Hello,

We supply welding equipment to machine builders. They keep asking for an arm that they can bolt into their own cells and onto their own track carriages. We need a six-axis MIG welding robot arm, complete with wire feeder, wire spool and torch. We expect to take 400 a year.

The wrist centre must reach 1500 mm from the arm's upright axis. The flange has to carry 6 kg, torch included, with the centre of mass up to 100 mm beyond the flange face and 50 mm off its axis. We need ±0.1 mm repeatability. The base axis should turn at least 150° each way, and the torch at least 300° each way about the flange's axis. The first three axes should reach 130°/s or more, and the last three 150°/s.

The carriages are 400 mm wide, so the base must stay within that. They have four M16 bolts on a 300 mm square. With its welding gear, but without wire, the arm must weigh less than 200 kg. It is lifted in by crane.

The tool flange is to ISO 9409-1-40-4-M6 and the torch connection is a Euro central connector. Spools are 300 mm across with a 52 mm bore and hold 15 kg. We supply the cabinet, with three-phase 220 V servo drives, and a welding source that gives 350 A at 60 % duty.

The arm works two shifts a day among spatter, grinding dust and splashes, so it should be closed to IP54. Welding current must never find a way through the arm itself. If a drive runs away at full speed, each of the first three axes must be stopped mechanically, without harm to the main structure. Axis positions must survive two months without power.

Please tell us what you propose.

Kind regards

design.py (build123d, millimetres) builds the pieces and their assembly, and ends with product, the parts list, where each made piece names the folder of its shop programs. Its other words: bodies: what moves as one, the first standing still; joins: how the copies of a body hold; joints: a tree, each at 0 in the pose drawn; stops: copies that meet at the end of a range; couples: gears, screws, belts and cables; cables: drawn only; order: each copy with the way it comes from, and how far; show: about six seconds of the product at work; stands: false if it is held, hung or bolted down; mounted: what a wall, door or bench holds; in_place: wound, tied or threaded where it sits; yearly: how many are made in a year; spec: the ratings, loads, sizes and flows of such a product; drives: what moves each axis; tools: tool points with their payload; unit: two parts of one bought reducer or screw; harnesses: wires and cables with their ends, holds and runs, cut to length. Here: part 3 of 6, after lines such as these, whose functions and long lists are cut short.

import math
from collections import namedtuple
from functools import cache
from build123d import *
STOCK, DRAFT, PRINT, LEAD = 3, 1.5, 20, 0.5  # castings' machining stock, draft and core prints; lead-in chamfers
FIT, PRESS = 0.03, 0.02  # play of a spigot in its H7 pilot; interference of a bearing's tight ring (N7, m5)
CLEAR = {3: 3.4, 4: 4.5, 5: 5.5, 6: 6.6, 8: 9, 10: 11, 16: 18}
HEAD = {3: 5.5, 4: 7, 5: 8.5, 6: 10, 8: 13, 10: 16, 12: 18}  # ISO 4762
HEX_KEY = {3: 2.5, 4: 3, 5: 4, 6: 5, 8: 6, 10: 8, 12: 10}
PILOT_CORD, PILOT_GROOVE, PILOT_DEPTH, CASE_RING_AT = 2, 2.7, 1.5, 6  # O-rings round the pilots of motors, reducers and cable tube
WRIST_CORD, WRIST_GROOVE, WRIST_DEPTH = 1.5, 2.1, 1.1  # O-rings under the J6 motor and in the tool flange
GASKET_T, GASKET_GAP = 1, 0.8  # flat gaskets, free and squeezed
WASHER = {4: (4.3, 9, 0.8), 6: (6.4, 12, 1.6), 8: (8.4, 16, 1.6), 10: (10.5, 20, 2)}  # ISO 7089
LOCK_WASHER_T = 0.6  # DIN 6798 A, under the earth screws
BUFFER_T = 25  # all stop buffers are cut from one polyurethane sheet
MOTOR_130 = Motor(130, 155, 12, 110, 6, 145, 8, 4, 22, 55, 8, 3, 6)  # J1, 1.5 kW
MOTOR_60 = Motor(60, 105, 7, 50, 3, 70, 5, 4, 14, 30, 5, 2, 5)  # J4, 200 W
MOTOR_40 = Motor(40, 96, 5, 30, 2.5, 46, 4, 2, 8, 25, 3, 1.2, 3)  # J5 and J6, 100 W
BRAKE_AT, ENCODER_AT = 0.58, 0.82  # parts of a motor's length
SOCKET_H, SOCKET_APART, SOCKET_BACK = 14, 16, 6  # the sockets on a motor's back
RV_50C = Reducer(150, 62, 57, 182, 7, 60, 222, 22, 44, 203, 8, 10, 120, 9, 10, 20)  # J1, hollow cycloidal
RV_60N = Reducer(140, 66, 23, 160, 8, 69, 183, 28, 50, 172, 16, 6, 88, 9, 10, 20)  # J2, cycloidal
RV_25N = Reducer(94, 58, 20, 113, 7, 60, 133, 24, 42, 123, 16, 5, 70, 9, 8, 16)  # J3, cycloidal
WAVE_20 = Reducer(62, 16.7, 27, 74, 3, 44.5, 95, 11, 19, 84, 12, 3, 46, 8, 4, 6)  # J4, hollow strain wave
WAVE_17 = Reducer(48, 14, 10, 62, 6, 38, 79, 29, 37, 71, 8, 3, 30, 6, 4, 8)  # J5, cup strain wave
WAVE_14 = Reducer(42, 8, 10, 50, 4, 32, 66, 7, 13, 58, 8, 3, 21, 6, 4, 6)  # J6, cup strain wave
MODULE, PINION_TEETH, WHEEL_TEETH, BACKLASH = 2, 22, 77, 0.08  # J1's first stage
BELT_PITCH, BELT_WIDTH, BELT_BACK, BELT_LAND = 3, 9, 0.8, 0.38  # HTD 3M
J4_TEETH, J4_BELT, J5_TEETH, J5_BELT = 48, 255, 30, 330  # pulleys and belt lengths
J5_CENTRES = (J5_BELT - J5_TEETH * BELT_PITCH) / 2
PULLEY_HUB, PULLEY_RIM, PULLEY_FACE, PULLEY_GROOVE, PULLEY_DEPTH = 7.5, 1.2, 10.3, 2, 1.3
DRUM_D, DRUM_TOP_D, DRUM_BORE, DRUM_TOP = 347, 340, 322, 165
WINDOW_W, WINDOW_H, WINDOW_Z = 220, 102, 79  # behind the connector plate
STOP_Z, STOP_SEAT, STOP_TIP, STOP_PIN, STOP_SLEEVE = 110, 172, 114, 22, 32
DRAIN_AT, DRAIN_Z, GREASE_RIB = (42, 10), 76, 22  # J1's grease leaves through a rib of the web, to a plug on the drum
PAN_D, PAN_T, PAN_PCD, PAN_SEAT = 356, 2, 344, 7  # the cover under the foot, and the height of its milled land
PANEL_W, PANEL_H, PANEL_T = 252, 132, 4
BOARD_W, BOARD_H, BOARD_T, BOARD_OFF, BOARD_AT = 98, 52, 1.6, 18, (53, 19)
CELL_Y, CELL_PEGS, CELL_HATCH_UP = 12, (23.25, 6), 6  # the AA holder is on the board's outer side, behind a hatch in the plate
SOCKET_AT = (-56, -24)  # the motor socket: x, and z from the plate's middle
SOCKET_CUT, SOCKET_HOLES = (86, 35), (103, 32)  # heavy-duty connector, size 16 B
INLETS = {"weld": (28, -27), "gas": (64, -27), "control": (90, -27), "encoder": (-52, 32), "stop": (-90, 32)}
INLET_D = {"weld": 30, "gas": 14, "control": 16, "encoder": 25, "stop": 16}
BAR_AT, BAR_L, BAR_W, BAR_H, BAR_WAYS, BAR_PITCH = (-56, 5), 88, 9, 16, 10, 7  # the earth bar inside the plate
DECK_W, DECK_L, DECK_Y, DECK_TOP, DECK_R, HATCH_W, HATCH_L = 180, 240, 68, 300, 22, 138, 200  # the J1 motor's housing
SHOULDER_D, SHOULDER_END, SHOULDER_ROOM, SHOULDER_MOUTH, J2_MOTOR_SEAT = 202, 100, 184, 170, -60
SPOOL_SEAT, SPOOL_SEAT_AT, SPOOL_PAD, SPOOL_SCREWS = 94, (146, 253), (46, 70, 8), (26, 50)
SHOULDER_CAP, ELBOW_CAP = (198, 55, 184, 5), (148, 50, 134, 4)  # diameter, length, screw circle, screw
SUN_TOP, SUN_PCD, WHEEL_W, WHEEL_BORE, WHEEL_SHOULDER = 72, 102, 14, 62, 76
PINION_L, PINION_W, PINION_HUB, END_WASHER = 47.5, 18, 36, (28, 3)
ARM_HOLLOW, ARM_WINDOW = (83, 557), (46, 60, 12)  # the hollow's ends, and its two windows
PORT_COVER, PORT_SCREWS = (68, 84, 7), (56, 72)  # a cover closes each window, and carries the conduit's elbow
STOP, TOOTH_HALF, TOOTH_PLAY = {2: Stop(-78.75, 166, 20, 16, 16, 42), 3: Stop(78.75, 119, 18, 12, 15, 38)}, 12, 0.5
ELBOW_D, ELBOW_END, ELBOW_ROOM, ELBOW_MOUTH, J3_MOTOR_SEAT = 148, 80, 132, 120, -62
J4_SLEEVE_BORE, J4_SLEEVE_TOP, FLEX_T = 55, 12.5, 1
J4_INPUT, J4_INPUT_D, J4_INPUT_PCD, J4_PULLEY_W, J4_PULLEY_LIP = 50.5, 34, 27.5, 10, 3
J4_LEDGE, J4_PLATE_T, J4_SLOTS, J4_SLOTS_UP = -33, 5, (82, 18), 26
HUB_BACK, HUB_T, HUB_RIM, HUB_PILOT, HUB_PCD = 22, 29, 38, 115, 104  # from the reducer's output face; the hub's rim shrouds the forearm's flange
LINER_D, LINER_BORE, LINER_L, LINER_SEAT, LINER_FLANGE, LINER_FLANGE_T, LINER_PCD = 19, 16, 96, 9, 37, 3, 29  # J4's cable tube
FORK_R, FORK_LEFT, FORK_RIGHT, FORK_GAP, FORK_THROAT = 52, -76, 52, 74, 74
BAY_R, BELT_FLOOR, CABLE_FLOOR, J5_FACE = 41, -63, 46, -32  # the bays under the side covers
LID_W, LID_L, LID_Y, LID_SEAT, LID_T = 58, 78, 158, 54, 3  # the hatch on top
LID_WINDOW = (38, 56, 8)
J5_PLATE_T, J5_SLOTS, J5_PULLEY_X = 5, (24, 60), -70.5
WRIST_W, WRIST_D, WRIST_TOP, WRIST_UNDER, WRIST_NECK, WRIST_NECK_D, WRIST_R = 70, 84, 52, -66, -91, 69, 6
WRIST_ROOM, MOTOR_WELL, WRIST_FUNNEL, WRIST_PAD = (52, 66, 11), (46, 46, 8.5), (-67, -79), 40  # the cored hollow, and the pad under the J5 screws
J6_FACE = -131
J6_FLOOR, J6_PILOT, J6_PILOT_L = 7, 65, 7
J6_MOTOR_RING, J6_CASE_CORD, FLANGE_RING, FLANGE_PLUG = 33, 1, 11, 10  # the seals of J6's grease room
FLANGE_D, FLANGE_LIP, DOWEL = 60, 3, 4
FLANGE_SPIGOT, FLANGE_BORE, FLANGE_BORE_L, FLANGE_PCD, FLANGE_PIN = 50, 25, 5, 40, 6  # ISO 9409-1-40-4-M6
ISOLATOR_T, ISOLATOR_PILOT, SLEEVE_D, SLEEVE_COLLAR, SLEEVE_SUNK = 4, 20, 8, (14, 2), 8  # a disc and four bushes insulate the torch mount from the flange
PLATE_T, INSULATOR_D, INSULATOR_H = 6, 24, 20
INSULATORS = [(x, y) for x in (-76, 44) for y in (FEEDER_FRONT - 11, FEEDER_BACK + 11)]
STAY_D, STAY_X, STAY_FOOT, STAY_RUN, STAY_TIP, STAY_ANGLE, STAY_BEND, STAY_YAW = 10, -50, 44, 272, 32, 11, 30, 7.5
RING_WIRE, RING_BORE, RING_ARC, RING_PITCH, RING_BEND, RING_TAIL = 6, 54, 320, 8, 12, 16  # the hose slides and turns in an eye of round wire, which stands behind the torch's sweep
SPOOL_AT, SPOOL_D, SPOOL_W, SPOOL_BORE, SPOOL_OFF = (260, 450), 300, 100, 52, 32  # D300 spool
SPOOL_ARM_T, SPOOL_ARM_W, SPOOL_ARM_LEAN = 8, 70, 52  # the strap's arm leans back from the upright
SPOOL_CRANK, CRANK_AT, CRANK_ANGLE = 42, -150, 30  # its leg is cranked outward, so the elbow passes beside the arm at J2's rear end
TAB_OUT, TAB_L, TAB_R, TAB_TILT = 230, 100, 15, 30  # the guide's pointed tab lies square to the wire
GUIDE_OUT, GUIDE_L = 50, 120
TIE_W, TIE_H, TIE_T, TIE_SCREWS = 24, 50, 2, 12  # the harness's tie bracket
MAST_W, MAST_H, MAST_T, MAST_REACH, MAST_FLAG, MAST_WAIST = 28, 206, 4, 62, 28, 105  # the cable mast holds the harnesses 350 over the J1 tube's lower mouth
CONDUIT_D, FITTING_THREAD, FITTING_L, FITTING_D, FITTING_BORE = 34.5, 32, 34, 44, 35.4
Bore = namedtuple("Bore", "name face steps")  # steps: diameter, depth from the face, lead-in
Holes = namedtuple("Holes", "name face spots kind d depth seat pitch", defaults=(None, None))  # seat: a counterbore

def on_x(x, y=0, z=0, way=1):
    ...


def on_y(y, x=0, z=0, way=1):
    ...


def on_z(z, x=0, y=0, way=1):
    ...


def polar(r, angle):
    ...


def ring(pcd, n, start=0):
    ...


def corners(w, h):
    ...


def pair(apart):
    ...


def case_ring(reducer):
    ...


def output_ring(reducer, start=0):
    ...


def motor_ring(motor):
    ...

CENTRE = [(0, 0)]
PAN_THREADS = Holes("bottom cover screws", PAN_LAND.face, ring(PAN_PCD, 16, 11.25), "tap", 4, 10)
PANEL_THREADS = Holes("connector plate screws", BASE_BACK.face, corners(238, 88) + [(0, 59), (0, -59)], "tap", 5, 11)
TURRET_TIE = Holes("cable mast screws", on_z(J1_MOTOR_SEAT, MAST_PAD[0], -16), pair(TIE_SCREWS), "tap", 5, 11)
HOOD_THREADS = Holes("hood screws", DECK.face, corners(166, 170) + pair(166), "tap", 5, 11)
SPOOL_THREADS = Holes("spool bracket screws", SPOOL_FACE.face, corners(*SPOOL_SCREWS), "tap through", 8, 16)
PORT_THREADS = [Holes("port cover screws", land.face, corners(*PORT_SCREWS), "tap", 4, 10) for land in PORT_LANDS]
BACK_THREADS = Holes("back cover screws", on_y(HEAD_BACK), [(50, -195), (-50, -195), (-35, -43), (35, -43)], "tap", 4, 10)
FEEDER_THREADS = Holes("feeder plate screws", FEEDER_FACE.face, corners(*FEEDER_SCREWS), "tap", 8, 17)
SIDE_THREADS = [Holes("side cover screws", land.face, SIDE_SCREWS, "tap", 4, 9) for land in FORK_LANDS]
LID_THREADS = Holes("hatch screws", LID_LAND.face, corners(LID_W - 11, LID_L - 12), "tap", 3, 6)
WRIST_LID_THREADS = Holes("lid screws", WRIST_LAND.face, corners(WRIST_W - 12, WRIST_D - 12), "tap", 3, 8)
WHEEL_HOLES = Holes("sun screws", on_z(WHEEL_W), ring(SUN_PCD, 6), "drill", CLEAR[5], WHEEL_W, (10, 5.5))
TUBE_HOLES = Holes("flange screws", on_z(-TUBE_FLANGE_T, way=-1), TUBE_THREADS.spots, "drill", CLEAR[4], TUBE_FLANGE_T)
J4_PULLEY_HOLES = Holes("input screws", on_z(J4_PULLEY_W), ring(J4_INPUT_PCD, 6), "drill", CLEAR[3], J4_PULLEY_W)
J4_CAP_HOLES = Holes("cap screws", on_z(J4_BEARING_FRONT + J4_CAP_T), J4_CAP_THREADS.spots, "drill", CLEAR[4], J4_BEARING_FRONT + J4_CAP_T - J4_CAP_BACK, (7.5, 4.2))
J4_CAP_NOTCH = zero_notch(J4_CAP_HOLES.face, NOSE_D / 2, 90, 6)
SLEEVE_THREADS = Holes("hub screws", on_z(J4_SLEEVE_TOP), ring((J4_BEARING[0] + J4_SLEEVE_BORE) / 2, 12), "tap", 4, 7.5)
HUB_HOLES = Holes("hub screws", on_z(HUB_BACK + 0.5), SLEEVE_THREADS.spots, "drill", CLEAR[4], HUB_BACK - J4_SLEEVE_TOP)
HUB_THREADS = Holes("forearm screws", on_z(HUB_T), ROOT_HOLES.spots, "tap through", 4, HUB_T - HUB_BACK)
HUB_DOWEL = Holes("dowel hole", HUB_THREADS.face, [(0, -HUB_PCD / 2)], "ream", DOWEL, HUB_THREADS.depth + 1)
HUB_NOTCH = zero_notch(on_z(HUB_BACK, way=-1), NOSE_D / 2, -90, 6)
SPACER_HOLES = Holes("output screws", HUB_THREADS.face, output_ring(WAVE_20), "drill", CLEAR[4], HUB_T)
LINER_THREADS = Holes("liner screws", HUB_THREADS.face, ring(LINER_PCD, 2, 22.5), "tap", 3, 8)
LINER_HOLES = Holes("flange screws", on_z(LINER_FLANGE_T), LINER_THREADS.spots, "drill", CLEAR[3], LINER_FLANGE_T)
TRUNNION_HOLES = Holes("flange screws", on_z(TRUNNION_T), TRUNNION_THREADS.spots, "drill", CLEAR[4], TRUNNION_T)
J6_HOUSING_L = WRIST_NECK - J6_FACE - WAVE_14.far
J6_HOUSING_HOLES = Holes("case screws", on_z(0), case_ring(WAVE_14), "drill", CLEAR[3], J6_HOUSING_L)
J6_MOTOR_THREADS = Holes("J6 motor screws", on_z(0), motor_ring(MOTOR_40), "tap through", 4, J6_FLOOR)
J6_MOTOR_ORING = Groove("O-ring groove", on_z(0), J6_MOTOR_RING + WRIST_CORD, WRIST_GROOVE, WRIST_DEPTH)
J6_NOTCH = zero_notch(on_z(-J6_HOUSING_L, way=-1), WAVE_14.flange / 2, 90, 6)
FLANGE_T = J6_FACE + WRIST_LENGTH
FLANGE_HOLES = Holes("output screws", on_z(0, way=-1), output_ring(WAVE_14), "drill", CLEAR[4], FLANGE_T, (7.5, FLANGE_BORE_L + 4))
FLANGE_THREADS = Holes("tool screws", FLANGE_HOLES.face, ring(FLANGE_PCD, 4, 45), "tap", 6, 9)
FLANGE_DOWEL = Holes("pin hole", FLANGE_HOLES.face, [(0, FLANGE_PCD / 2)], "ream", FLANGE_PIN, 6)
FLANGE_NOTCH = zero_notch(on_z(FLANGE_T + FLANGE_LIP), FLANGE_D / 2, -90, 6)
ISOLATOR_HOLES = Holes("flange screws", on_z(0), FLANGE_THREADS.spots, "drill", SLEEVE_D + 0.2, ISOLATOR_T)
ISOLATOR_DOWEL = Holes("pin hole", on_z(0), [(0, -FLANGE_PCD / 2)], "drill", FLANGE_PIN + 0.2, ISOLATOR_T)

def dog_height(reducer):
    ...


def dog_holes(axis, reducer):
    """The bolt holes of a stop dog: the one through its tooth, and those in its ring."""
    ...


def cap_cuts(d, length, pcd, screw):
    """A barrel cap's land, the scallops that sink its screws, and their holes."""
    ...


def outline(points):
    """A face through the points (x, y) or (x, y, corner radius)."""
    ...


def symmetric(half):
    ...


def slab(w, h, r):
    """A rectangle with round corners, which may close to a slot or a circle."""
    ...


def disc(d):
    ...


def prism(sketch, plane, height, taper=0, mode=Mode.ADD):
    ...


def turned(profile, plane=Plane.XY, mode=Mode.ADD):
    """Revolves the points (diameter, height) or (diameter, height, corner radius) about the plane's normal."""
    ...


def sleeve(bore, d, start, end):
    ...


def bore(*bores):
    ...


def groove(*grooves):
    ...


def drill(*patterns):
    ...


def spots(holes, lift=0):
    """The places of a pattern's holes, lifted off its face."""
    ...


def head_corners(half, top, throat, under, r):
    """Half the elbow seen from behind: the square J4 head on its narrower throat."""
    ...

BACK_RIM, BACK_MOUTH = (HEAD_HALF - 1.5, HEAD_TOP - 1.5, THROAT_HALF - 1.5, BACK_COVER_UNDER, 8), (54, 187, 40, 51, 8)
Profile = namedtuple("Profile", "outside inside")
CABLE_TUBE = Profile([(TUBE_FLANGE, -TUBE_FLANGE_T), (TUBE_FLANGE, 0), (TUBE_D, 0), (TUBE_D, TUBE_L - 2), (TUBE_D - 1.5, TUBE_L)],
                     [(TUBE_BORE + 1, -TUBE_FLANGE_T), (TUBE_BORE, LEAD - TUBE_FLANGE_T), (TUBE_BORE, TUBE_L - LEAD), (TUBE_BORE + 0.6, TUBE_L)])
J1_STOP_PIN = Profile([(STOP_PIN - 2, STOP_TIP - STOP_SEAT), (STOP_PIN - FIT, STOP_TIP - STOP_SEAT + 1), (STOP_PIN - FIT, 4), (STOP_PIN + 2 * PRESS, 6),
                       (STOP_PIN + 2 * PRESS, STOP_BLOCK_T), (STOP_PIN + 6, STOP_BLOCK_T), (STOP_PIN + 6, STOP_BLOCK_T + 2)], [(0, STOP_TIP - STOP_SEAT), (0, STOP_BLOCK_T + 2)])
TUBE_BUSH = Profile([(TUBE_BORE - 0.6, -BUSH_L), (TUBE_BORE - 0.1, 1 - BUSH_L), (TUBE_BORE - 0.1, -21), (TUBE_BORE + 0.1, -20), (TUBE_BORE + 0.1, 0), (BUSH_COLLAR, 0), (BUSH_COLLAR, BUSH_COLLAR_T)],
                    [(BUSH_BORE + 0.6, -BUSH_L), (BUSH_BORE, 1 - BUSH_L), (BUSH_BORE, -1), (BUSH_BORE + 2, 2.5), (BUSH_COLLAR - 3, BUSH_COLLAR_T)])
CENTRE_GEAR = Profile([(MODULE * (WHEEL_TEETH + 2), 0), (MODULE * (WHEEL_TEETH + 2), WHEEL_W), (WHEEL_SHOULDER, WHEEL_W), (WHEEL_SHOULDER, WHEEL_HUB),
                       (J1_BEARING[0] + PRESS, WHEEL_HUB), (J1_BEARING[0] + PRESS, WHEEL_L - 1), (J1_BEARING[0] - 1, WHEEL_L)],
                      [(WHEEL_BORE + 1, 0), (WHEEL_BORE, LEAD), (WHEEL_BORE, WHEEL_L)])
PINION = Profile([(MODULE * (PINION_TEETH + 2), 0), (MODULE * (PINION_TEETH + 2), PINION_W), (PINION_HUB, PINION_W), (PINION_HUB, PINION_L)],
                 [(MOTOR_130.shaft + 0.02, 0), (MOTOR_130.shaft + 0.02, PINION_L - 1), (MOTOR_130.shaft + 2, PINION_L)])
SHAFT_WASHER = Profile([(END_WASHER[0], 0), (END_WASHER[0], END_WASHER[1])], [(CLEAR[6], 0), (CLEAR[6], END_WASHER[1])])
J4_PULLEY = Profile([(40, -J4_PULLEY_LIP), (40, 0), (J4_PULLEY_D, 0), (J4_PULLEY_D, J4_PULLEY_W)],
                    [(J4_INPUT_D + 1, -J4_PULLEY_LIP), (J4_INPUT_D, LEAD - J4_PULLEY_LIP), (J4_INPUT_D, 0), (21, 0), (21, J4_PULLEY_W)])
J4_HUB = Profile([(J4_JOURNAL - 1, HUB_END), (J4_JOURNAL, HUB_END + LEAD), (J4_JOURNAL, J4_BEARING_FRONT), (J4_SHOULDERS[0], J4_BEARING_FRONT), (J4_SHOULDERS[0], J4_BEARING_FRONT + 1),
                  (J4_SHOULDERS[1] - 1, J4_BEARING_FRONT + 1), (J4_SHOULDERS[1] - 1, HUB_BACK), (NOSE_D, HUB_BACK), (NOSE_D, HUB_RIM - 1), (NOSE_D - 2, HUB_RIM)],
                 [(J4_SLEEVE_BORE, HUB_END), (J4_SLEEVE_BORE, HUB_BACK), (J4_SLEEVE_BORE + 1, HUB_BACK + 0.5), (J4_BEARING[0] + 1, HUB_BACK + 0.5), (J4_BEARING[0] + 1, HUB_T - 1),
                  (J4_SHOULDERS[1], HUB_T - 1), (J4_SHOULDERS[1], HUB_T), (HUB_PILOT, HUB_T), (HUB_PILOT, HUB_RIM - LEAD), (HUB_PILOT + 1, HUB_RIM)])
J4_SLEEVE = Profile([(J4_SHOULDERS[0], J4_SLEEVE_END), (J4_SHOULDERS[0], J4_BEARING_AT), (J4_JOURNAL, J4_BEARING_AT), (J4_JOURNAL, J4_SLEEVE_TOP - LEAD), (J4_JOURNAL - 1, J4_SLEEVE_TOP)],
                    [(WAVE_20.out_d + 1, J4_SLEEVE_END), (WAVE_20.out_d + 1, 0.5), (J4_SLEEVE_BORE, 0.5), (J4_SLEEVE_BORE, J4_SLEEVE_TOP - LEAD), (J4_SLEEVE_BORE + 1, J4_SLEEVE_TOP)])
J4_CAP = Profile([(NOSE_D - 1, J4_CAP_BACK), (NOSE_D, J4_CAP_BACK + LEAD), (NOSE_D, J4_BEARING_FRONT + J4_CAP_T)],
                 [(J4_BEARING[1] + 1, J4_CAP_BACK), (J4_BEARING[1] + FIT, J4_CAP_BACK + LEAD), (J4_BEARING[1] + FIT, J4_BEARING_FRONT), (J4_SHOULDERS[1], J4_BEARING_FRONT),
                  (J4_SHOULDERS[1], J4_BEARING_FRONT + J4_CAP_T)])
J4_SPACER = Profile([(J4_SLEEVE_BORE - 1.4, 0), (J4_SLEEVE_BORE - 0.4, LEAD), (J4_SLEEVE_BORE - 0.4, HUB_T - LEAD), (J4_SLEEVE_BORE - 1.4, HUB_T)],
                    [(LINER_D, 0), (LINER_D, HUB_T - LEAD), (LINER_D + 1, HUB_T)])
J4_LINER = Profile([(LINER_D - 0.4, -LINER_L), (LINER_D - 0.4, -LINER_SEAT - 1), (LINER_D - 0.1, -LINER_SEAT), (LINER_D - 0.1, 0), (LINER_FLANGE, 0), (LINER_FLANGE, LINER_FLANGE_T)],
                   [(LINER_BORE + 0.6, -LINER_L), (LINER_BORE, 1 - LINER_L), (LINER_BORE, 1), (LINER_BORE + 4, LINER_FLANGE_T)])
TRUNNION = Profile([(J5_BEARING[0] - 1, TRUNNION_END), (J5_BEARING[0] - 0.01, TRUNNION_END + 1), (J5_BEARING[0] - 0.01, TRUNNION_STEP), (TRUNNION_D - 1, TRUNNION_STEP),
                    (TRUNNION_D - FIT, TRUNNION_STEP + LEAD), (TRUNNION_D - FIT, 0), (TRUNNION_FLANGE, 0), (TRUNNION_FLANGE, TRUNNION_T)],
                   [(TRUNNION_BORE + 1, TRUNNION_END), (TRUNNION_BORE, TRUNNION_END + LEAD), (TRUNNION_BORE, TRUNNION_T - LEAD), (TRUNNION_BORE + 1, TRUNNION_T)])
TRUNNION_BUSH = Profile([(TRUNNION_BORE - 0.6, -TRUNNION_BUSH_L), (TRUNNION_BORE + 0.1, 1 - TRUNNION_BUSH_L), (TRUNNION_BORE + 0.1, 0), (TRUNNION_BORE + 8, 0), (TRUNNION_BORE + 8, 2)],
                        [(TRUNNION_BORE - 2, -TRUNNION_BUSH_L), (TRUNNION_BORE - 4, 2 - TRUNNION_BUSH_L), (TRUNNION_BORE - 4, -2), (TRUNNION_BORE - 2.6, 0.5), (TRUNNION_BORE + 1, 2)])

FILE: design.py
J6_HOUSING = Profile([(WAVE_14.flange - 1, -J6_HOUSING_L), (WRIST_NECK_D, -J6_PILOT_L - 4), (WRIST_NECK_D, -J6_PILOT_L - 0.3), (J6_PILOT - FIT, -J6_PILOT_L - 0.3),
                      (J6_PILOT - FIT, -LEAD), (J6_PILOT - 1, 0)],
                     [(WAVE_14.body + 2.7, -J6_HOUSING_L), (WAVE_14.body + 2.7, 0.75 - J6_HOUSING_L), (WAVE_14.body + 0.6, 0.75 - J6_HOUSING_L), (WAVE_14.body, 1.05 - J6_HOUSING_L),
                      (WAVE_14.body, -J6_FLOOR), (MOTOR_40.pilot, -J6_FLOOR), (MOTOR_40.pilot, -LEAD), (MOTOR_40.pilot + 1, 0)])
TOOL_FLANGE = Profile([(FLANGE_SPIGOT - 1, 0), (FLANGE_SPIGOT, LEAD), (FLANGE_SPIGOT, FLANGE_LIP), (FLANGE_D - 1, FLANGE_LIP), (FLANGE_D, FLANGE_LIP + LEAD), (FLANGE_D, FLANGE_T + FLANGE_LIP)],
                      [(FLANGE_BORE + 1, 0), (FLANGE_BORE, LEAD), (FLANGE_BORE, FLANGE_BORE_L), (FLANGE_PLUG + 1, FLANGE_BORE_L), (FLANGE_PLUG, FLANGE_BORE_L + LEAD),
                       (FLANGE_PLUG, FLANGE_T - WRIST_DEPTH), (FLANGE_RING + 2 * WRIST_CORD, FLANGE_T - WRIST_DEPTH), (FLANGE_RING + 2 * WRIST_CORD, FLANGE_T),
                       (WAVE_14.out_d, FLANGE_T), (WAVE_14.out_d, FLANGE_T + FLANGE_LIP - LEAD), (WAVE_14.out_d + 1, FLANGE_T + FLANGE_LIP)])
ISOLATOR = Profile([(ISOLATOR_PILOT - 1, -ISOLATOR_T - 4), (ISOLATOR_PILOT - FIT, LEAD - ISOLATOR_T - 4), (ISOLATOR_PILOT - FIT, -ISOLATOR_T), (FLANGE_D, -ISOLATOR_T), (FLANGE_D, 0),
                    (FLANGE_BORE - FIT, 0), (FLANGE_BORE - FIT, 4), (FLANGE_BORE - 1, 4 + LEAD)], [(8, -ISOLATOR_T - 4), (8, 4 + LEAD)])


def dog_blank(axis, reducer):
    """The ring sits on the reducer's case; beyond the case's end the tooth is as wide as its groove."""
    stop, height, step = STOP[axis], dog_height(reducer), reducer.near - reducer.start + TOOTH_PLAY
    inner, outer = (stop.pcd + side * (stop.groove - 2 * TOOTH_PLAY) for side in (-1, 1))
    return Profile([(outer, 0), (outer, height - LEAD), (outer - 1, height)],
                   [(reducer.body + 1, 0), (reducer.body + 0.1, LEAD), (reducer.body + 0.1, step), (inner, step), (inner, height)])

def lathe_piece(profile, *patterns):
    with BuildPart() as piece:
        turned(profile.outside + profile.inside[::-1])
        drill(*patterns)
    return piece.part


def spur_outline(teeth, module=MODULE):
    """Involute teeth of 20 degrees, the first on +x."""
    pitch = module * teeth / 2
    base, tip, root = pitch * math.cos(math.radians(20)), pitch + module, pitch - 1.25 * module
    unroll = lambda r: math.tan(math.acos(base / r)) - math.acos(base / r)
    half = lambda r: math.degrees((math.pi * module / 2 - BACKLASH) / (2 * pitch) + unroll(pitch) - unroll(max(r, base)))
    radii = [max(base, root) + (tip - max(base, root)) * k / 4 for k in range(5)]
    with BuildSketch() as gear:
        with BuildLine():
            for k in range(teeth):
                a, step = 360 * k / teeth, 360 / teeth
                for side in (-1, 1):
                    Spline(*[polar(r, a + side * half(r)) for r in radii])
                    if root < base:
                        Line(polar(root, a + side * half(root)), polar(base, a + side * half(root)))
                ThreePointArc(polar(tip, a - half(tip)), polar(tip, a), polar(tip, a + half(tip)))
                ThreePointArc(polar(root, a + half(root)), polar(root, a + step / 2), polar(root, a + step - half(root)))
        make_face()
    return gear.face()


def make_centre_gear():
    with BuildPart() as gear:
        prism(spur_outline(WHEEL_TEETH) - disc(WHEEL_SHOULDER - 2), Plane.XY, WHEEL_W)
        turned([(WHEEL_SHOULDER, 0)] + CENTRE_GEAR.outside[3:] + CENTRE_GEAR.inside[::-1])
        drill(WHEEL_HOLES)
    return gear.part


def keyway_top(motor):
    return motor.shaft / 2 + motor.key_up + 0.3


def keyway(motor, start, length):  # DIN 6885
    prism(outline(sleeve(0, keyway_top(motor), -motor.key / 2, motor.key / 2)), on_z(start), length, mode=Mode.SUBTRACT)


def make_pinion():
    with BuildPart() as pinion:
        prism(spur_outline(PINION_TEETH) - disc(PINION_HUB - 2), Plane.XY, PINION_W)
        turned([(PINION_HUB, 0)] + PINION.outside[3:] + PINION.inside[::-1])
        keyway(MOTOR_130, 0, PINION_L)
    return pinion.part


def belt_grooves(teeth, start, width):
    with BuildSketch() as grooves:
        with PolarLocations(teeth * BELT_PITCH / (2 * math.pi) - BELT_LAND - PULLEY_DEPTH + 2, teeth):
            SlotOverall(4, PULLEY_GROOVE)
    prism(grooves.sketch, on_z(start), width, mode=Mode.SUBTRACT)


def make_j4_pulley():
    with BuildPart() as pulley:
        add(lathe_piece(J4_PULLEY, J4_PULLEY_HOLES))
        belt_grooves(J4_TEETH, 0, J4_PULLEY_W)
    return pulley.part


def make_j1_stop_pin():
    return lathe_piece(J1_STOP_PIN)


def make_cable_tube():
    return lathe_piece(CABLE_TUBE, TUBE_HOLES)


def make_tube_bush():
    return lathe_piece(TUBE_BUSH)


def make_trunnion_bush():
    return lathe_piece(TRUNNION_BUSH)


def stop_dog(axis, reducer):
    beside_tooth = outline([(0, 0), *[polar(reducer.flange, a) for a in (TOOTH_HALF, 90, 180, 270, -TOOTH_HALF)]])
    with BuildPart() as dog:
        add(lathe_piece(dog_blank(axis, reducer)))
        prism(beside_tooth, on_z(STOP[axis].ring), dog_height(reducer), mode=Mode.SUBTRACT)
        drill(*dog_holes(axis, reducer))
    return dog.part


def make_j2_stop_dog():
    return stop_dog(2, RV_60N)


def make_j3_stop_dog():
    return stop_dog(3, RV_25N)


def make_shaft_washer():
    return lathe_piece(SHAFT_WASHER)


def make_j4_hub():
    return lathe_piece(J4_HUB, HUB_HOLES, HUB_THREADS, HUB_DOWEL, HUB_NOTCH)


def make_j4_sleeve():
    return lathe_piece(J4_SLEEVE, SLEEVE_THREADS)


def make_j4_bearing_cap():
    return lathe_piece(J4_CAP, J4_CAP_HOLES, J4_CAP_NOTCH)


def make_j4_spacer():
    return lathe_piece(J4_SPACER, SPACER_HOLES, LINER_THREADS)


def make_j4_liner():
    return lathe_piece(J4_LINER, LINER_HOLES)


def make_trunnion():
    return lathe_piece(TRUNNION, TRUNNION_HOLES)


def make_j6_housing():
    with BuildPart() as housing:
        add(lathe_piece(J6_HOUSING, J6_HOUSING_HOLES, J6_MOTOR_THREADS, J6_NOTCH))
        groove(J6_MOTOR_ORING)
    return housing.part


def make_tool_flange():
    return lathe_piece(TOOL_FLANGE, FLANGE_HOLES, FLANGE_THREADS, FLANGE_DOWEL, FLANGE_NOTCH)


def make_insulating_disc():
    return lathe_piece(ISOLATOR, ISOLATOR_HOLES, ISOLATOR_DOWEL)


# ---------------------------------------------------------------- Sheet pieces, drawn in the flat
Bend = namedtuple("Bend", "y angle radius")  # the flat folds up from this line on
BOARD_HOLES = corners(BOARD_W - 8, BOARD_H - 8)
CELL_THREADS = Holes("cell hatch screws", Plane((BOARD_AT[0], BOARD_AT[1] + CELL_HATCH_UP), (0, 1, 0), (0, 0, -1)), LID_THREADS.spots, "tap through", 3, PANEL_T)
PANEL_TAPS = [Holes("socket screws", on_z(PANEL_T), [(SOCKET_AT[0] + u, SOCKET_AT[1] + v) for u, v in corners(*SOCKET_HOLES)], "tap through", 4, PANEL_T),
              Holes("board standoffs", on_z(PANEL_T), [(BOARD_AT[0] + u, BOARD_AT[1] + v) for u, v in BOARD_HOLES], "tap through", 3, PANEL_T),
              Holes("earth bar screws", on_z(PANEL_T, *BAR_AT), pair(BAR_L - 9), "tap through", 4, PANEL_T), CELL_THREADS]
J4_PLATE_TAPS = Holes("motor screws", on_z(J4_PLATE_T), motor_ring(MOTOR_60), "tap through", 5, J4_PLATE_T)
J5_PLATE_TAPS = Holes("motor screws", on_z(J5_PLATE_T), motor_ring(MOTOR_40), "tap through", 4, J5_PLATE_T)
INSULATOR_TAPS = Holes("insulator studs", on_z(PLATE_T), INSULATORS, "tap through", 6, PLATE_T)
TIE_BEND, MAST_BEND = Bend(9, 90, TIE_T), Bend(11, 90, MAST_T)
TAB_BEND = Bend(TAB_OUT - SPOOL_ARM_T - TAB_R, 90, TAB_R)
GUIDE_OFF = TAB_BEND.y * math.tan(math.radians(SPOOL_ARM_LEAN - TAB_TILT))
GUIDE_HOLE = Holes("wire guide", on_y(TAB_OUT, GUIDE_OFF, SPOOL_CRANK + GUIDE_OUT), CENTRE, "drill", 16.5, SPOOL_ARM_T)


def k_factor(bend, t):
    return 0.38 if bend.radius <= t else 0.43


def bend_allowance(bend, t):
    return math.radians(abs(bend.angle)) * (bend.radius + k_factor(bend, t) * t)


def cut_holes(places, d):
    with Locations(*places):
        Circle(d / 2, mode=Mode.SUBTRACT)


def flat_piece(flat, t, *taps):
    with BuildPart() as piece:
        prism(flat, Plane.XY, t)
        drill(*taps)
    return piece.part


def bent_piece(flat, t, bends, *drilled):
    """Folds the flat at each bend in turn, from its low end on."""
    place = Location()
    with BuildPart() as piece:
        for bend in bends:
            leaf, allowance = flat_piece(flat.split(on_y(bend.y, way=-1)), t), bend_allowance(bend, t)
            pivot = Vector(0, bend.y, t + bend.radius if bend.angle > 0 else -bend.radius)
            add(place * leaf)
            revolve(place * leaf.faces().filter_by(Axis.Y).sort_by(Axis.Y)[-1], Axis(pivot, (bend.angle, 0, 0)).located(place), abs(bend.angle))
            place = place * Pos(pivot) * Rot(bend.angle, 0, 0) * Pos(-pivot) * Pos(0, -allowance)
            flat = flat.split(on_y(bend.y + allowance))
        add(place * flat_piece(flat, t))
        drill(*drilled)
    return piece.part


def connector_plate_flat():
    with BuildSketch() as flat:
        RectangleRounded(PANEL_W, PANEL_H, 8)
        cut_holes(PANEL_THREADS.spots, CLEAR[5])
        with Locations(SOCKET_AT):
            RectangleRounded(*SOCKET_CUT, 2, mode=Mode.SUBTRACT)
        with Locations(CELL_THREADS.face.origin):
            RectangleRounded(*LID_WINDOW, rotation=90, mode=Mode.SUBTRACT)
        for name, place in INLETS.items():
            cut_holes([place], INLET_D[name] + 0.4)
    return flat.face()


def make_connector_plate():
    return flat_piece(connector_plate_flat(), PANEL_T, *PANEL_TAPS)


def bottom_cover_flat():
    with BuildSketch() as flat:
        Circle(PAN_D / 2)
        cut_holes(PAN_THREADS.spots, CLEAR[4])
    return flat.face()


def make_bottom_cover():
    return flat_piece(bottom_cover_flat(), PAN_T)


def j4_motor_plate_flat():
    with BuildSketch() as flat:
        add(symmetric([(32, -32, 4), (32, 8, 3), (48, 8, 3), (48, 44, 3), (30, 44, 3), (20, 33, 3)]))
        cut_holes(CENTRE, MOTOR_60.pilot + 0.2)
        with Locations(*[(u, v + J4_SLOTS_UP) for u, v in corners(*J4_SLOTS)]):
            SlotCenterToCenter(3, CLEAR[4], rotation=90, mode=Mode.SUBTRACT)
    return flat.face()


def make_j4_motor_plate():
    return flat_piece(j4_motor_plate_flat(), J4_PLATE_T, J4_PLATE_TAPS)


def j4_flexplate_flat():
    with BuildSketch() as flat:
        Circle(HUB_PILOT / 2 - 0.15)
        cut_holes(CENTRE, LINER_D + 1)
        cut_holes(SPACER_HOLES.spots + HUB_THREADS.spots + HUB_DOWEL.spots, CLEAR[4])
        cut_holes(LINER_THREADS.spots, CLEAR[3])
    return flat.face()


def make_j4_flexplate():
    return flat_piece(j4_flexplate_flat(), FLEX_T)


def j5_motor_plate_flat():
    with BuildSketch() as flat:
        RectangleRounded(44, 72, 9)
        cut_holes(CENTRE, MOTOR_40.pilot + 0.2)
        with Locations(*corners(*J5_SLOTS)):
            SlotCenterToCenter(3, CLEAR[4], mode=Mode.SUBTRACT)
    return flat.face()


def make_j5_motor_plate():
    return flat_piece(j5_motor_plate_flat(), J5_PLATE_T, J5_PLATE_TAPS)


def lid_flat(w, h, r, screws):
    with BuildSketch() as flat:
        RectangleRounded(w, h, r)
        cut_holes(screws.spots, CLEAR[screws.d])
    return flat.face()


def hatch_flat():
    return lid_flat(LID_W, LID_L, 6, LID_THREADS)


def wrist_lid_flat():
    return lid_flat(WRIST_W, WRIST_D, WRIST_R, WRIST_LID_THREADS)


def port_cover_flat():
    with BuildSketch() as flat:
        add(lid_flat(*PORT_COVER, PORT_THREADS[0]))
        cut_holes(CENTRE, FITTING_THREAD + 0.4)
    return flat.face()


def make_port_cover():
    return flat_piece(port_cover_flat(), LID_T)


def make_hatch():
    return flat_piece(hatch_flat(), LID_T)


def make_wrist_lid():
    return flat_piece(wrist_lid_flat(), LID_T)


def gasket_flat(outside, window, screws):
    """Each edge is a rounded rectangle, or a list of corners."""
    with BuildSketch() as flat:
        for edge, mode in ((outside, Mode.ADD), (window, Mode.SUBTRACT)):
            add(outline(edge) if isinstance(edge, list) else slab(*edge), mode=mode)
        cut_holes(screws.spots, CLEAR[screws.d])
    return flat.face()


def cap_gasket(sizes, mouth):
    return *[(d, d, d / 2) for d in (sizes[0], mouth)], cap_cuts(*sizes)[2]._replace(d=sizes[3])


def back_edge(sizes):
    return [(side * x, -z, r) for side in (-1, 1) for x, z, r in head_corners(*sizes)[::-side]]


PANEL_GASKET = (PANEL_W, PANEL_H, 8), (WINDOW_W, WINDOW_H, 8), PANEL_THREADS
SIDE_GASKET = (J5_CENTRES + 2 * FORK_R, 2 * FORK_R, FORK_R), (J5_CENTRES + 2 * BAY_R - 1, 2 * BAY_R - 1, BAY_R - 0.5), SIDE_THREADS[0]
HATCH_GASKET = (LID_W, LID_L, 6), LID_WINDOW, LID_THREADS
WRIST_GASKET = (WRIST_W, WRIST_D, WRIST_R), WRIST_ROOM, WRIST_LID_THREADS
PORT_GASKET = PORT_COVER, ARM_WINDOW, PORT_THREADS[0]
HOOD_GASKET = (DECK_W, DECK_L, DECK_R), (HATCH_W + 4, HATCH_L + 6, 18), HOOD_THREADS
SHOULDER_GASKET, ELBOW_GASKET = cap_gasket(SHOULDER_CAP, SHOULDER_MOUTH), cap_gasket(ELBOW_CAP, ELBOW_MOUTH)
BACK_GASKET = back_edge(BACK_RIM), back_edge(BACK_MOUTH), BACK_THREADS
BOTTOM_GASKET = *[(d, d, d / 2) for d in (PAN_D, DRUM_BORE + 10)], PAN_THREADS


def make_connector_gasket():
    return flat_piece(gasket_flat(*PANEL_GASKET), GASKET_T)


def make_side_gasket():
    return flat_piece(gasket_flat(*SIDE_GASKET), GASKET_T)


def make_hatch_gasket():
    return flat_piece(gasket_flat(*HATCH_GASKET), GASKET_T)


def make_wrist_gasket():
    return flat_piece(gasket_flat(*WRIST_GASKET), GASKET_T)


def make_port_gasket():
    return flat_piece(gasket_flat(*PORT_GASKET), GASKET_T)


def make_hood_gasket():
    return flat_piece(gasket_flat(*HOOD_GASKET), GASKET_T)


def make_shoulder_gasket():
    return flat_piece(gasket_flat(*SHOULDER_GASKET), GASKET_T)


def make_elbow_gasket():
    return flat_piece(gasket_flat(*ELBOW_GASKET), GASKET_T)


def make_back_gasket():
    return flat_piece(gasket_flat(*BACK_GASKET), GASKET_T)


def make_bottom_gasket():
    return flat_piece(gasket_flat(*BOTTOM_GASKET), GASKET_T)


def feeder_plate_flat():
    (left, front), (right, back) = INSULATORS[0], INSULATORS[-1]
    with BuildSketch() as flat:
        with Locations(((left + right) / 2, (front + back) / 2 - 8)):
            RectangleRounded(right - left + 32, back - front + 48, 10)
        with Locations(((left + right) / 2, 120)):
            RectangleRounded(112, 100, 15, mode=Mode.SUBTRACT)
        cut_holes(FEEDER_THREADS.spots, CLEAR[8])
    return flat.face()


def make_feeder_plate():
    return flat_piece(feeder_plate_flat(), PLATE_T, INSULATOR_TAPS)


def tie_bracket_flat():
    """A foot with two screws, and an upright whose two slots take the cable ties."""
    length = TIE_BEND.y + bend_allowance(TIE_BEND, TIE_T) + TIE_H - 2 * TIE_T
    with BuildSketch() as flat:
        add(symmetric([(TIE_W / 2, -8, 3), (TIE_W / 2, length, 3)]))
        cut_holes(pair(TIE_SCREWS), CLEAR[4])
        with Locations((0, length - 6), (0, length - 18)):
            SlotOverall(14, 3, mode=Mode.SUBTRACT)
    return flat.face()


MAST_TIES = {"mast": (MAST_REACH, MAST_H - MAST_FLAG / 2), "crown": (0, MAST_H - MAST_FLAG / 2), "turret": (0, MAST_WAIST)}


def cable_mast_flat():
    """A foot, an upright, and a flag over the J1 axis; three pairs of slots take the cable ties."""
    half, top = MAST_W / 2, MAST_BEND.y + bend_allowance(MAST_BEND, MAST_T) + MAST_H - 2 * MAST_T
    with BuildSketch() as flat:
        add(outline([(-half, -8, 3), (half, -8, 3), (half, top - MAST_FLAG, 12), (MAST_REACH + half, top - MAST_FLAG, 6), (MAST_REACH + half, top, 6), (-half, top, 6)]))
        cut_holes(TURRET_TIE.spots, CLEAR[5])
        with Locations(*[(x + u, top - MAST_H + z) for x, z in MAST_TIES.values() for u, _ in pair(12)]):
            SlotOverall(12, MAST_T, rotation=90, mode=Mode.SUBTRACT)
    return flat.face()


def make_cable_mast():
    return bent_piece(cable_mast_flat(), MAST_T, [MAST_BEND])


def j1_buffer_flat():
    """The stop pin's sleeve."""
    with BuildSketch() as flat:
        Circle(STOP_SLEEVE / 2)
        cut_holes(CENTRE, STOP_PIN)
    return flat.face()


def make_j1_buffer():
    return flat_piece(j1_buffer_flat(), BUFFER_T)


def stop_buffer_flat(axis):
    """A head that fills the groove's end, and a narrower arc, which has room to swell; drawn about the joint's axis."""
    stop = STOP[axis]
    with BuildSketch() as flat:
        Circle((stop.pcd + stop.buffer) / 2)
        Circle((stop.pcd - stop.buffer) / 2, mode=Mode.SUBTRACT)
        add(outline([(0, 0), (stop.pcd, 0), polar(stop.pcd, stop.arc)]), mode=Mode.INTERSECT)
        with Locations((stop.pcd / 2, 0)):
            Circle(stop.groove / 2)
        fillet(flat.edges().filter_by(GeomType.LINE).vertices(), 2)
    return flat.face()


def make_j2_buffer():
    return flat_piece(stop_buffer_flat(2), BUFFER_T)


def make_j3_buffer():
    return flat_piece(stop_buffer_flat(3), BUFFER_T)


def make_tie_bracket():
    return bent_piece(tie_bracket_flat(), TIE_T, [TIE_BEND])


def spool_bracket_bends():
    """The two bends of the leg's crank, and the tab's, in the flat."""
    out, slope, across = Bend(CRANK_AT, CRANK_ANGLE, TAB_R), math.radians(CRANK_ANGLE), 2 * TAB_R + SPOOL_ARM_T
    allowance, ramp = bend_allowance(out, SPOOL_ARM_T), (SPOOL_CRANK - across * (1 - math.cos(slope))) / math.sin(slope)
    taken_up = 2 * allowance + ramp - across * math.sin(slope) - ramp * math.cos(slope)
    return [out, Bend(CRANK_AT + allowance + ramp, -CRANK_ANGLE, TAB_R), TAB_BEND._replace(y=TAB_BEND.y + taken_up)]


def spool_bracket_flat():
    """One strap, with +y along the wire: a leg from the turret up to the spool's axis, a leaning arm, and the wire guide's tab."""
    tab, half, slope = spool_bracket_bends()[-1], SPOOL_ARM_W / 2, math.tan(math.radians(TAB_TILT))
    axle, root = tab.y - TAB_BEND.y, tab.y + bend_allowance(tab, SPOOL_ARM_T) - SPOOL_ARM_T - TAB_R
    on_seat = lambda u, v: tuple((Vector(SPOOL_SEAT_AT) - Vector(SPOOL_AT) + (u, v)).rotate(Axis.Z, TAB_TILT))[:2]
    x, y = on_seat(-SPOOL_PAD[0] / 2, -SPOOL_PAD[1] / 2)
    with BuildSketch() as flat:
        add(outline([(x, y, 6), (half, y + (half - x) * slope, 6), (half, axle, 40), (GUIDE_OFF + half, tab.y - 2), (GUIDE_OFF + half, root + GUIDE_OUT + 14, 10),
                     (GUIDE_OFF - half, root + TAB_L, 5), (GUIDE_OFF - half, tab.y - 2), (-half, axle, 40), (-half, y + (half + x) / slope, 6)]))
        cut_holes([on_seat(u, v) for u, v in SPOOL_THREADS.spots], CLEAR[8])
        cut_holes([(0, axle)], CLEAR[10])
    return flat.face()


def make_spool_bracket():
    return bent_piece(spool_bracket_flat(), SPOOL_ARM_T, spool_bracket_bends(), GUIDE_HOLE)


def stay_path():
    with BuildLine(Plane.YZ) as path:
        foot = Line((STAY_FOOT, 0), (0, 0))
        up = JernArc((0, 0), (-1, 0), STAY_BEND, -STAY_ANGLE)
        run = PolarLine(up @ 1, STAY_RUN, 180 - STAY_ANGLE)
        level = JernArc(run @ 1, run % 1, STAY_BEND, STAY_ANGLE)
        PolarLine(level @ 1, STAY_TIP, 180)
    return path.wire()


def make_hose_stay():
    with BuildPart() as stay:
        sweep(on_y(STAY_FOOT) * disc(STAY_D), stay_path())
    return stay.part


RING_R = (RING_BORE + RING_WIRE) / 2


def make_hose_ring():
    """An open coil about the y axis, and a tail that is welded along the stay."""
    foot = on_x(0, 0, -RING_R) * disc(RING_WIRE)
    coil = Plane((0, 0, 0), (0, 0, -1), (0, -1, 0)) * Helix(RING_PITCH, RING_PITCH * RING_ARC / 360, RING_R)
    with BuildPart() as eye:
        sweep(foot, coil, is_frenet=True)
        revolve(foot, Axis((0, RING_BEND, 0), (0, 0, -1)), 90)
        prism(disc(RING_WIRE), on_y(RING_BEND, -RING_BEND, -RING_R), RING_TAIL)
    return eye.part


def make_encoder_board():
    with BuildPart() as board:
        with BuildSketch():
            Rectangle(BOARD_W, BOARD_H)
            cut_holes(BOARD_HOLES, 3.2)
            cut_holes([(side * CELL_PEGS[0], CELL_Y + side * CELL_PEGS[1]) for side in (1, -1)], 2.65)
        extrude(amount=BOARD_T)
    return board.part


# ---------------------------------------------------------------- Bought: servo motors, shaft along +z from the flange face
def round_piece(profile):
    with BuildPart() as piece:
        turned(profile)
    return piece.part


def motor_section(m, relieved=True):
    with BuildSketch() as section:
        Rectangle(m.frame, m.frame)
        Circle(min(0.675 * m.frame, m.pcd / 2 + 10), mode=Mode.INTERSECT)
        if relieved:  # room for the screws' heads and the key
            with PolarLocations(m.pcd / 2 + 20, 4, 45):
                SlotCenterToCenter(40, HEAD[m.screw] + 2.5, mode=Mode.SUBTRACT)
        else:
            cut_holes(motor_ring(m), CLEAR[m.screw])
    return section.face()

def make_motor_stator(m):  # its shaft seal, which keeps the grease out, is left out
    with BuildPart() as stator:
        prism(motor_section(m, False), Plane.XY, -m.flange)
        prism(motor_section(m), Plane.XY, -BRAKE_AT * m.length)
        turned([(0, 0), (m.pilot - FIT, 0), (m.pilot - FIT, m.pilot_h - LEAD), (m.pilot - 1, m.pilot_h), (0, m.pilot_h)])
        bore(Bore("rotor room", on_z(-BRAKE_AT * m.length, way=-1), [(m.frame / 2 + 1, BRAKE_AT * m.length - m.flange, 0), (m.shaft + 6.1, m.length, 0)]))
    return stator.part


def make_motor_brake(m):
    with BuildPart() as brake:
        prism(motor_section(m) - disc(m.shaft + 0.1), on_z(-BRAKE_AT * m.length), (BRAKE_AT - ENCODER_AT) * m.length)
    return brake.part


def make_motor_encoder(m):
    with BuildPart() as encoder:
        prism(motor_section(m) & disc(1.04 * m.frame), on_z(-ENCODER_AT * m.length), (ENCODER_AT - 1) * m.length)
        prism(slab(14, (3 if m.frame > 100 else 2) * SOCKET_APART, 2) & Pos(SOCKET_BACK + 7, 0) * motor_section(m), on_z(-m.length, -SOCKET_BACK - 7), -SOCKET_H)
    return encoder.part


def make_motor_rotor(m):
    core_end, collar = 1 - BRAKE_AT * m.length, m.pilot_h + 2
    with BuildPart() as rotor:
        turned([(0, 1 - ENCODER_AT * m.length), (m.shaft, 1 - ENCODER_AT * m.length), (m.shaft, core_end - 0.8), (m.frame / 2, core_end - 0.8), (m.frame / 2, -m.flange - 0.2),
                (m.shaft + 6, -m.flange - 0.2), (m.shaft + 6, collar), (m.shaft, collar), (m.shaft, m.shaft_l - LEAD), (m.shaft - 1, m.shaft_l), (0, m.shaft_l)])
        prism(slab(m.key - 0.02, 0.55 * m.shaft_l, (m.key - 0.02) / 2), on_x(0, 0, 0.68 * m.shaft_l), m.shaft / 2 + m.key_up)
        drill(shaft_thread(m))
    return rotor.part


def shaft_thread(m):
    return Holes("shaft end", on_z(m.shaft_l), CENTRE, "tap", m.end_screw, 2.5 * m.end_screw)


# ---------------------------------------------------------------- Bought: reducers, from the output face
def output_threads(r):
    return Holes("output", on_z(0, way=-1), output_ring(r), "tap", r.out_m, r.out_deep)


def make_reducer_output(r):
    with BuildPart() as output:
        turned([(r.bore, 0), (r.out_d - 1, 0), (r.out_d - FIT, LEAD), (r.out_d - FIT, r.out_l), (r.bore, r.out_l)])
        if r is RV_50C:
            bore(Bore("sun room", on_z(r.out_l), [(80.1, 18, 0)]))
            drill(Holes("grease way", on_z(r.out_l), [(-DRAIN_AT[1], DRAIN_AT[0])], "drill", 6, r.out_l))
        elif r.out_l > r.far:
            bore(Bore("input gear room", on_z(r.out_l), [(r.bore + 16, r.out_l - 30, 0)]))
        with Locations(*spots(output_threads(r))):
            Hole(r.out_m / 2, output_threads(r).depth)
    return output.part


def make_reducer_case(r, shaft=0, cam=0):
    """A cycloidal case is an open ring, grooved for an O-ring; a strain wave case has a back wall round its input shaft, and room for the cam."""
    inside = r.out_d + 0.07
    back = [(shaft + 0.1, r.end), (shaft + 0.1, r.end - 4), (cam + 0.1, r.end - 4), (cam + 0.1, r.out_l + 0.2), (inside, r.out_l + 0.2), (inside, r.start)] if shaft else [
        (inside, r.end), (inside, r.start + 8), (r.out_d + 12, r.start + 8), (r.out_d + 12, r.start)]
    with BuildPart() as case:
        turned([(r.body - FIT, r.start), (r.body - FIT, r.near), (r.flange, r.near), (r.flange, r.far), (r.body - FIT, r.far), (r.body - FIT, r.end - LEAD), (r.body - 1, r.end)] + back)
        drill(Holes("case", on_z(r.far), case_ring(r), "drill", CLEAR[r.case_m], r.far - r.near))
        if not shaft:
            turned(sleeve(r.body - 2 * PILOT_DEPTH, r.body, -PILOT_GROOVE / 2, PILOT_GROOVE / 2), on_z(r.far + CASE_RING_AT), Mode.SUBTRACT)
    return case.part


def make_lip_seal(d, outside, w):
    return round_piece([(d + 1, 0), (outside, 0), (outside, w), (outside - 3, w), (outside - 3, 2), (d + 4, 2), (d + 4, w - 1), (d + 1, w - 1), (d, w - 2), (d, w - 3)])


SUN_THREADS = Holes("centre gear", on_z(SUN_TOP), ring(SUN_PCD, 6), "tap through", 5, 9)
J4_INPUT_THREADS = Holes("pulley", on_z(J4_INPUT), ring(J4_INPUT_PCD, 6), "tap through", 3, 4.5)


def make_j1_sun():
    return lathe_piece(Profile([(80, 44.2), (80, SUN_TOP - 9), (SUN_PCD + 14, SUN_TOP - 9), (SUN_PCD + 14, SUN_TOP), (WHEEL_BORE - FIT, SUN_TOP), (WHEEL_BORE - FIT, SUN_TOP + 4)],
                               [(RV_50C.bore, 44.2), (RV_50C.bore, SUN_TOP + 4)]), SUN_THREADS)


def make_input_gear(r, m, motor_face):
    """The reducer's input gear, bored and keyed for its motor; its teeth are part of the bought unit."""
    shaft_end, hub = motor_face - m.shaft_l, r.bore + 13
    with BuildPart() as gear:
        turned([(CLEAR[m.end_screw], 10), (r.bore - 1, 10), (r.bore - 1, shaft_end - 6), (hub, shaft_end - 6), (hub, motor_face - m.pilot_h - 3),
                (m.shaft + 0.02, motor_face - m.pilot_h - 3), (m.shaft + 0.02, shaft_end), (CLEAR[m.end_screw], shaft_end)])
        keyway(m, shaft_end, m.shaft_l)
    return gear.part


def make_j4_wave_generator():
    r = WAVE_20
    return lathe_piece(Profile([(26, 1), (26, r.out_l + 0.3), (50, r.out_l + 0.3), (50, r.end - 4.2), (26, r.end - 4.2), (26, r.end + 0.4), (J4_INPUT_D - FIT, r.end + 0.4),
                                (J4_INPUT_D - FIT, J4_INPUT)], [(21, 1), (21, J4_INPUT)]), J4_INPUT_THREADS)


def make_j5_wave_generator():
    r, m, tip = WAVE_17, MOTOR_40, 58
    with BuildPart() as generator:
        turned([(0, r.out_l + 0.3), (42, r.out_l + 0.3), (42, r.end - 4.2), (12, r.end - 4.2), (12, J5_FACE - J5_PULLEY_X), (m.shaft, J5_FACE - J5_PULLEY_X), (m.shaft, tip), (0, tip)])
        prism(slab(m.key - 0.02, 14, (m.key - 0.02) / 2), on_x(0, 0, tip - 8), m.shaft / 2 + m.key_up)
    return generator.part


def make_j6_wave_generator():
    r, m, shaft_end = WAVE_14, MOTOR_40, WRIST_NECK - J6_FACE - MOTOR_40.shaft_l
    with BuildPart() as generator:
        turned([(CLEAR[3], r.out_l + 0.3), (35, r.out_l + 0.3), (35, r.end - 4.2), (16, r.end - 4.2), (16, r.end), (m.shaft + 0.02, r.end), (m.shaft + 0.02, shaft_end), (CLEAR[3], shaft_end)])
        keyway(m, shaft_end, m.shaft_l)
    return generator.part


def make_bearing_ring(sizes, outer):
    d, od, w = sizes
    middle = (d + od) / 2
    return round_piece([(middle + 0.1, 0), (od - 0.6, 0), (od, 0.3), (od, w - 0.3), (od - 0.6, w), (middle + 0.1, w)] if outer else
                       [(middle, 0), (d + 0.6, 0), (d, 0.3), (d, w - 0.3), (d + 0.6, w), (middle, w)])


def pulley_thread(m):
    return Holes("set screw", on_x(-m.shaft / 2 - 6, 0, PULLEY_HUB / 2, -1), CENTRE, "tap through", 4, 6)


def make_timing_pulley(teeth, m):
    d, low = teeth * BELT_PITCH / math.pi - 2 * BELT_LAND, PULLEY_HUB + PULLEY_RIM
    high = low + PULLEY_FACE
    with BuildPart() as pulley:
        turned([(m.shaft + 0.02, 0), (m.shaft + 12, 0), (m.shaft + 12, PULLEY_HUB), (d + 4, PULLEY_HUB), (d + 4, low), (d, low), (d, high), (d + 4, high),
                (d + 4, high + PULLEY_RIM), (m.shaft + 0.02, high + PULLEY_RIM)])
        belt_grooves(teeth, low, PULLEY_FACE)
        keyway(m, 0, high + PULLEY_RIM)
        drill(pulley_thread(m)._replace(depth=8))
    return pulley.part


def make_timing_belt(teeth, centres):
    r = teeth * BELT_PITCH / (2 * math.pi) - BELT_LAND
    run = [(k * BELT_PITCH, r) for k in range(1, math.ceil(centres / BELT_PITCH))]
    wrap = [polar(r, 90 + 360 * k / teeth) for k in range(teeth // 2 + 1)]
    shift = 360 / teeth * (-centres / BELT_PITCH % 1)
    far = [(centres + x, y) for x, y in (polar(r, 90 - shift - 360 * k / teeth) for k in range(teeth // 2 + (not shift)))]
    with BuildPart() as belt:
        with BuildSketch(on_z(-BELT_WIDTH / 2)):
            with Locations((centres / 2, 0)):
                SlotCenterToCenter(centres, 2 * r)
            cut_holes(run + [(x, -y) for x, y in run] + wrap + far, PULLEY_GROOVE - 0.1)
        inside = extrude(amount=BELT_WIDTH, mode=Mode.PRIVATE)
        prism(slab(centres + 2 * (r + BELT_LAND + BELT_BACK), 2 * (r + BELT_LAND + BELT_BACK), r + BELT_LAND + BELT_BACK), on_z(-BELT_WIDTH / 2, centres / 2), BELT_WIDTH)
        add(inside, mode=Mode.SUBTRACT)
    return belt.part


# ---------------------------------------------------------------- Bought: small standard parts
def hexagon(across):
    with BuildSketch() as sketch:
        RegularPolygon(across / 2, 6, major_radius=False)
    return sketch.face()


@cache
def make_screw(standard, d, length):
    tip = [(0, -length), (0.8 * d, -length), (d, 0.1 * d - length), (d, 0)]
    head = {"ISO4762": [(HEAD[d], 0), (HEAD[d], 0.9 * d), (0.9 * HEAD[d], d), (0, d)], "ISO4026": [(0, 0)],
            "ISO7380": [(1.9 * d, 0), (1.9 * d, 0.55 * d, 0.46 * d), (0, 0.55 * d)]}[standard]
    with BuildPart() as screw:
        turned(tip + head)
        prism(hexagon(HEX_KEY[d] if standard == "ISO4762" else 0.6 * d), on_z(head[-1][1]), -0.45 * d, mode=Mode.SUBTRACT)
    return screw.part


def make_washer(size):
    hole, d, t = WASHER[size]
    return round_piece(sleeve(hole, d, 0, t))


def make_lock_washer(size):
    return round_piece(sleeve(size + 0.3, 2 * size, 0, LOCK_WASHER_T))


def make_dowel(d, length):
    return round_piece([(0, 0), (d - 1, 0), (d, LEAD), (d, length - LEAD), (d - 1, length), (0, length)])


def make_cup_plug(d, length):
    return round_piece([(0, 0), (d, 0, 1), (d, length), (d - 1.5, length), (d - 1.5, 0.75), (0, 0.75)])
